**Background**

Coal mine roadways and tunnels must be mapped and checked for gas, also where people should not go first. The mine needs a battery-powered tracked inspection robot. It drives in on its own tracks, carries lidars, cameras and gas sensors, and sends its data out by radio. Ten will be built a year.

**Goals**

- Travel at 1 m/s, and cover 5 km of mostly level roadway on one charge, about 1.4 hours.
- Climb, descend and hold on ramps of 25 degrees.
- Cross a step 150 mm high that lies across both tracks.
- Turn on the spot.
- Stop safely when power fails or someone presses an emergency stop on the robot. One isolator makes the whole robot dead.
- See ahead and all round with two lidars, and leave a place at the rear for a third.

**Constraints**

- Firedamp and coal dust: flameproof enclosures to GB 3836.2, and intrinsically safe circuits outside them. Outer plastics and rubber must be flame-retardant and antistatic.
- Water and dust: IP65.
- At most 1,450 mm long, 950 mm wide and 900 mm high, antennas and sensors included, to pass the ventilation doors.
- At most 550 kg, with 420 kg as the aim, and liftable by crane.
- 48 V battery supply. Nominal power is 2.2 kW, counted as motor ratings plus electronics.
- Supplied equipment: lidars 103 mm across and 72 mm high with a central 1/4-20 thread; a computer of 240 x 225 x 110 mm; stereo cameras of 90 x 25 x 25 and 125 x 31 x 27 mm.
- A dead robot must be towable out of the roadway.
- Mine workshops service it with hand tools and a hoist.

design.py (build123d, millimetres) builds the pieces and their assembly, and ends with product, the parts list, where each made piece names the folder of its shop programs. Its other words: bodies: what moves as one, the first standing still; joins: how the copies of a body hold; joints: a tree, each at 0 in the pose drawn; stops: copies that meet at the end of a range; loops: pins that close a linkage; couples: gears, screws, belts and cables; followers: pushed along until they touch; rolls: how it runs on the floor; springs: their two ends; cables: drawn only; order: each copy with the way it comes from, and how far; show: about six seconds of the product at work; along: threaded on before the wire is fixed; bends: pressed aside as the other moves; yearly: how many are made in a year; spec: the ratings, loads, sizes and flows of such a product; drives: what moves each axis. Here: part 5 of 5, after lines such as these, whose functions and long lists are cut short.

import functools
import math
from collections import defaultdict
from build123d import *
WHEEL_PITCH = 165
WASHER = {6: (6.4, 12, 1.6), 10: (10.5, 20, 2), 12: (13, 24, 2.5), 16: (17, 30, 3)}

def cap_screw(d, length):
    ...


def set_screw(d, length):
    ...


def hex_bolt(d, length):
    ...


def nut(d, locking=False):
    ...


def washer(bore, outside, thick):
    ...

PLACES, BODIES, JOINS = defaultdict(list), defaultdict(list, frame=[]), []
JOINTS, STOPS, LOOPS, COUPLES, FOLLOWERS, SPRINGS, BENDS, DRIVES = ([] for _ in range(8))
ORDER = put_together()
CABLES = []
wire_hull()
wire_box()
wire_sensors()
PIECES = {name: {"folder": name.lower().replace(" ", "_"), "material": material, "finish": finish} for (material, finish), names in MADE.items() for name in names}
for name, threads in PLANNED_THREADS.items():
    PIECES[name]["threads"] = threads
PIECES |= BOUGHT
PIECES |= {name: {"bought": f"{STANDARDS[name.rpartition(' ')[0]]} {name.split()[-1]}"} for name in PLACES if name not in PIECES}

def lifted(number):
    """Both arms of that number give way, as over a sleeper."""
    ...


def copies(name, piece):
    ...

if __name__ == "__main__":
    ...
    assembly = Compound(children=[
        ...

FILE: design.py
        *copies("Screw M10x16", cap_screw(10, 16)),  # Screw M10x16
        *copies("Screw M8x30", cap_screw(8, 30)),  # Screw M8x30
        *copies("Bolt M16x35", hex_bolt(16, 35)),  # Bolt M16x35
        *copies("Locknut M16", nut(16, locking=True)),  # Locknut M16
        *copies("Screw M12x60", cap_screw(12, 60)),  # Screw M12x60
        *copies("Locknut M12", nut(12, locking=True)),  # Locknut M12
        *copies("Screw M5x70", cap_screw(5, 70)),  # Screw M5x70
        *copies("Bolt M16x80", hex_bolt(16, 80)),  # Bolt M16x80
        *copies("Nut M16", nut(16)),  # Nut M16
        *copies("Washer M10", washer(*WASHER[10])),  # Washer M10
        *copies("Bolt M10x20", hex_bolt(10, 20)),  # Bolt M10x20
        *copies("Washer M12", washer(*WASHER[12])),  # Washer M12
        *copies("Screw M8x16", cap_screw(8, 16)),  # Screw M8x16
        *copies("Locknut M6", nut(6, locking=True)),  # Locknut M6
        *copies("Screw M5x8", cap_screw(5, 8)),  # Screw M5x8
        *copies("Screw M6x12", cap_screw(6, 12)),  # Screw M6x12
        *copies("Washer M6", washer(*WASHER[6])),  # Washer M6
        *copies("Bolt M6x20", hex_bolt(6, 20)),  # Bolt M6x20
        *copies("Screw M4x8", cap_screw(4, 8)),  # Screw M4x8
        *copies("Screw M6x20", cap_screw(6, 20)),  # Screw M6x20
        *copies("Screw M5x10", cap_screw(5, 10)),  # Screw M5x10
        *copies("Screw M5x12", cap_screw(5, 12)),  # Screw M5x12
        *copies("Screw M3x8", cap_screw(3, 8)),  # Screw M3x8
        *copies("Screw M6x40", cap_screw(6, 40)),  # Screw M6x40
        *copies("Set screw M6x10", set_screw(6, 10)),  # Set screw M6x10
        *copies("Set screw M10x10", set_screw(10, 10)),  # Set screw M10x10
    ])

product = {
    "name": "Tracked flameproof inspection robot",
    "yearly": 10,
    "pieces": PIECES,
    "bodies": BODIES,
    "joins": JOINS,
    "joints": JOINTS,
    "stops": STOPS,
    "loops": LOOPS,
    "couples": COUPLES,
    "followers": FOLLOWERS,
    "springs": SPRINGS,
    "bends": BENDS,
    "drives": DRIVES,
    "rolls": {"along": [0, 1, 0], "wheels": [["right track", "Sprocket-1"], ["left track", "Sprocket-3"]]},
    # Rails
    #   48 V, 100 A fuse: two 24 V 50 Ah packs in series > isolator (125 A) > stud bushing > main fuse > contactor (150 A) > both drivers (16 and 10 mm2); the return goes by the other stud bushing.
    #     The precharge unit bridges the contactor until the drivers report 45 V. The chopper, on the drivers' side, burns what full packs can't take downhill (1.1 kW on 25 degrees).
    #   48 V, 10 A fuse: hull converter, and by the link the box's power manager and the pack relay's coil. The charging socket feeds the packs through the monitor's switch and 25 A fuse.
    #   24 V, 4 A: hull converter > controller board, which switches the coils of contactor (0.2 A) and precharge unit and both brakes (1.04 A each), and makes 5 V and 3.3 V.
    #   24 V, 5 A and 12 V, 5 A: box power manager > computer, switches and barrier unit. Its 10 Ah pack hangs on both poles of the pack relay, so the isolator makes the whole robot dead.
    # Loads
    #   Motors, 25 A and 63 A at peak: a driver each, on CAN from the board; one 12 mm cable carries phases, Hall leads, thermistor and brake from the hull's terminal chamber to the motor's.
    #   Encoders: 5 V and two counter inputs each on the board, through a barrier each in the terminal chamber; a 6 mm cable through the rear bracket's slot.
    #   Stop button, by the link: one contact feeds both coils, both brakes and one channel of the drivers' safe torque off, the other contact the second channel.
    #     The chopper's thermal switch lies in series with the first contact, at the link socket's terminals. The board reads the contactor's mirror contact, and won't start on a welded one.
    #   Lidars (each through its interface box), lamps, radio (supply and data), puck antenna, climate, methane and gas sensors: 7 mm cables, each through a gland to the barrier unit.
    #   Cameras: USB with its 5 V, from two of the computer's ports through the camera barrier. Whip antenna: a 5 mm coaxial lead from the radio.
    #   Inertial unit and controller board (RS485): the computer's ports. There is no fan: the drivers lie on the hull's walls, and the motors in their saddles.
    #   Most cables hold several cores, supply and return together, and their plugs are not drawn
    "cables": CABLES,
    "order": ORDER,
    "show": [
        {"light": True, "seconds": 0.5},
        *[{"move": {"roll": roll, "top lidar": 540 * (k + 1), "front lidar": 540 * (k + 1), **lifted(number)}, "seconds": seconds, "steady": True}
          for k, (roll, number, seconds) in enumerate([(500, 0, 1), *[(500 + n * WHEEL_PITCH, n, 0.5) for n in range(1, 6)], (1600, 0, 0.7), (600, 0, 1.5)])],
    ],
    "spec": {"size": [840, 1240, 800], "grams": 420000, "volts": 48, "watts": 2200, "ip": 65, "run_hours": 1.4,
             "loads": [{"joint": "right track", "newton_metres": 200}, {"in": "Motor shell-1", "bar": 10}]},
}
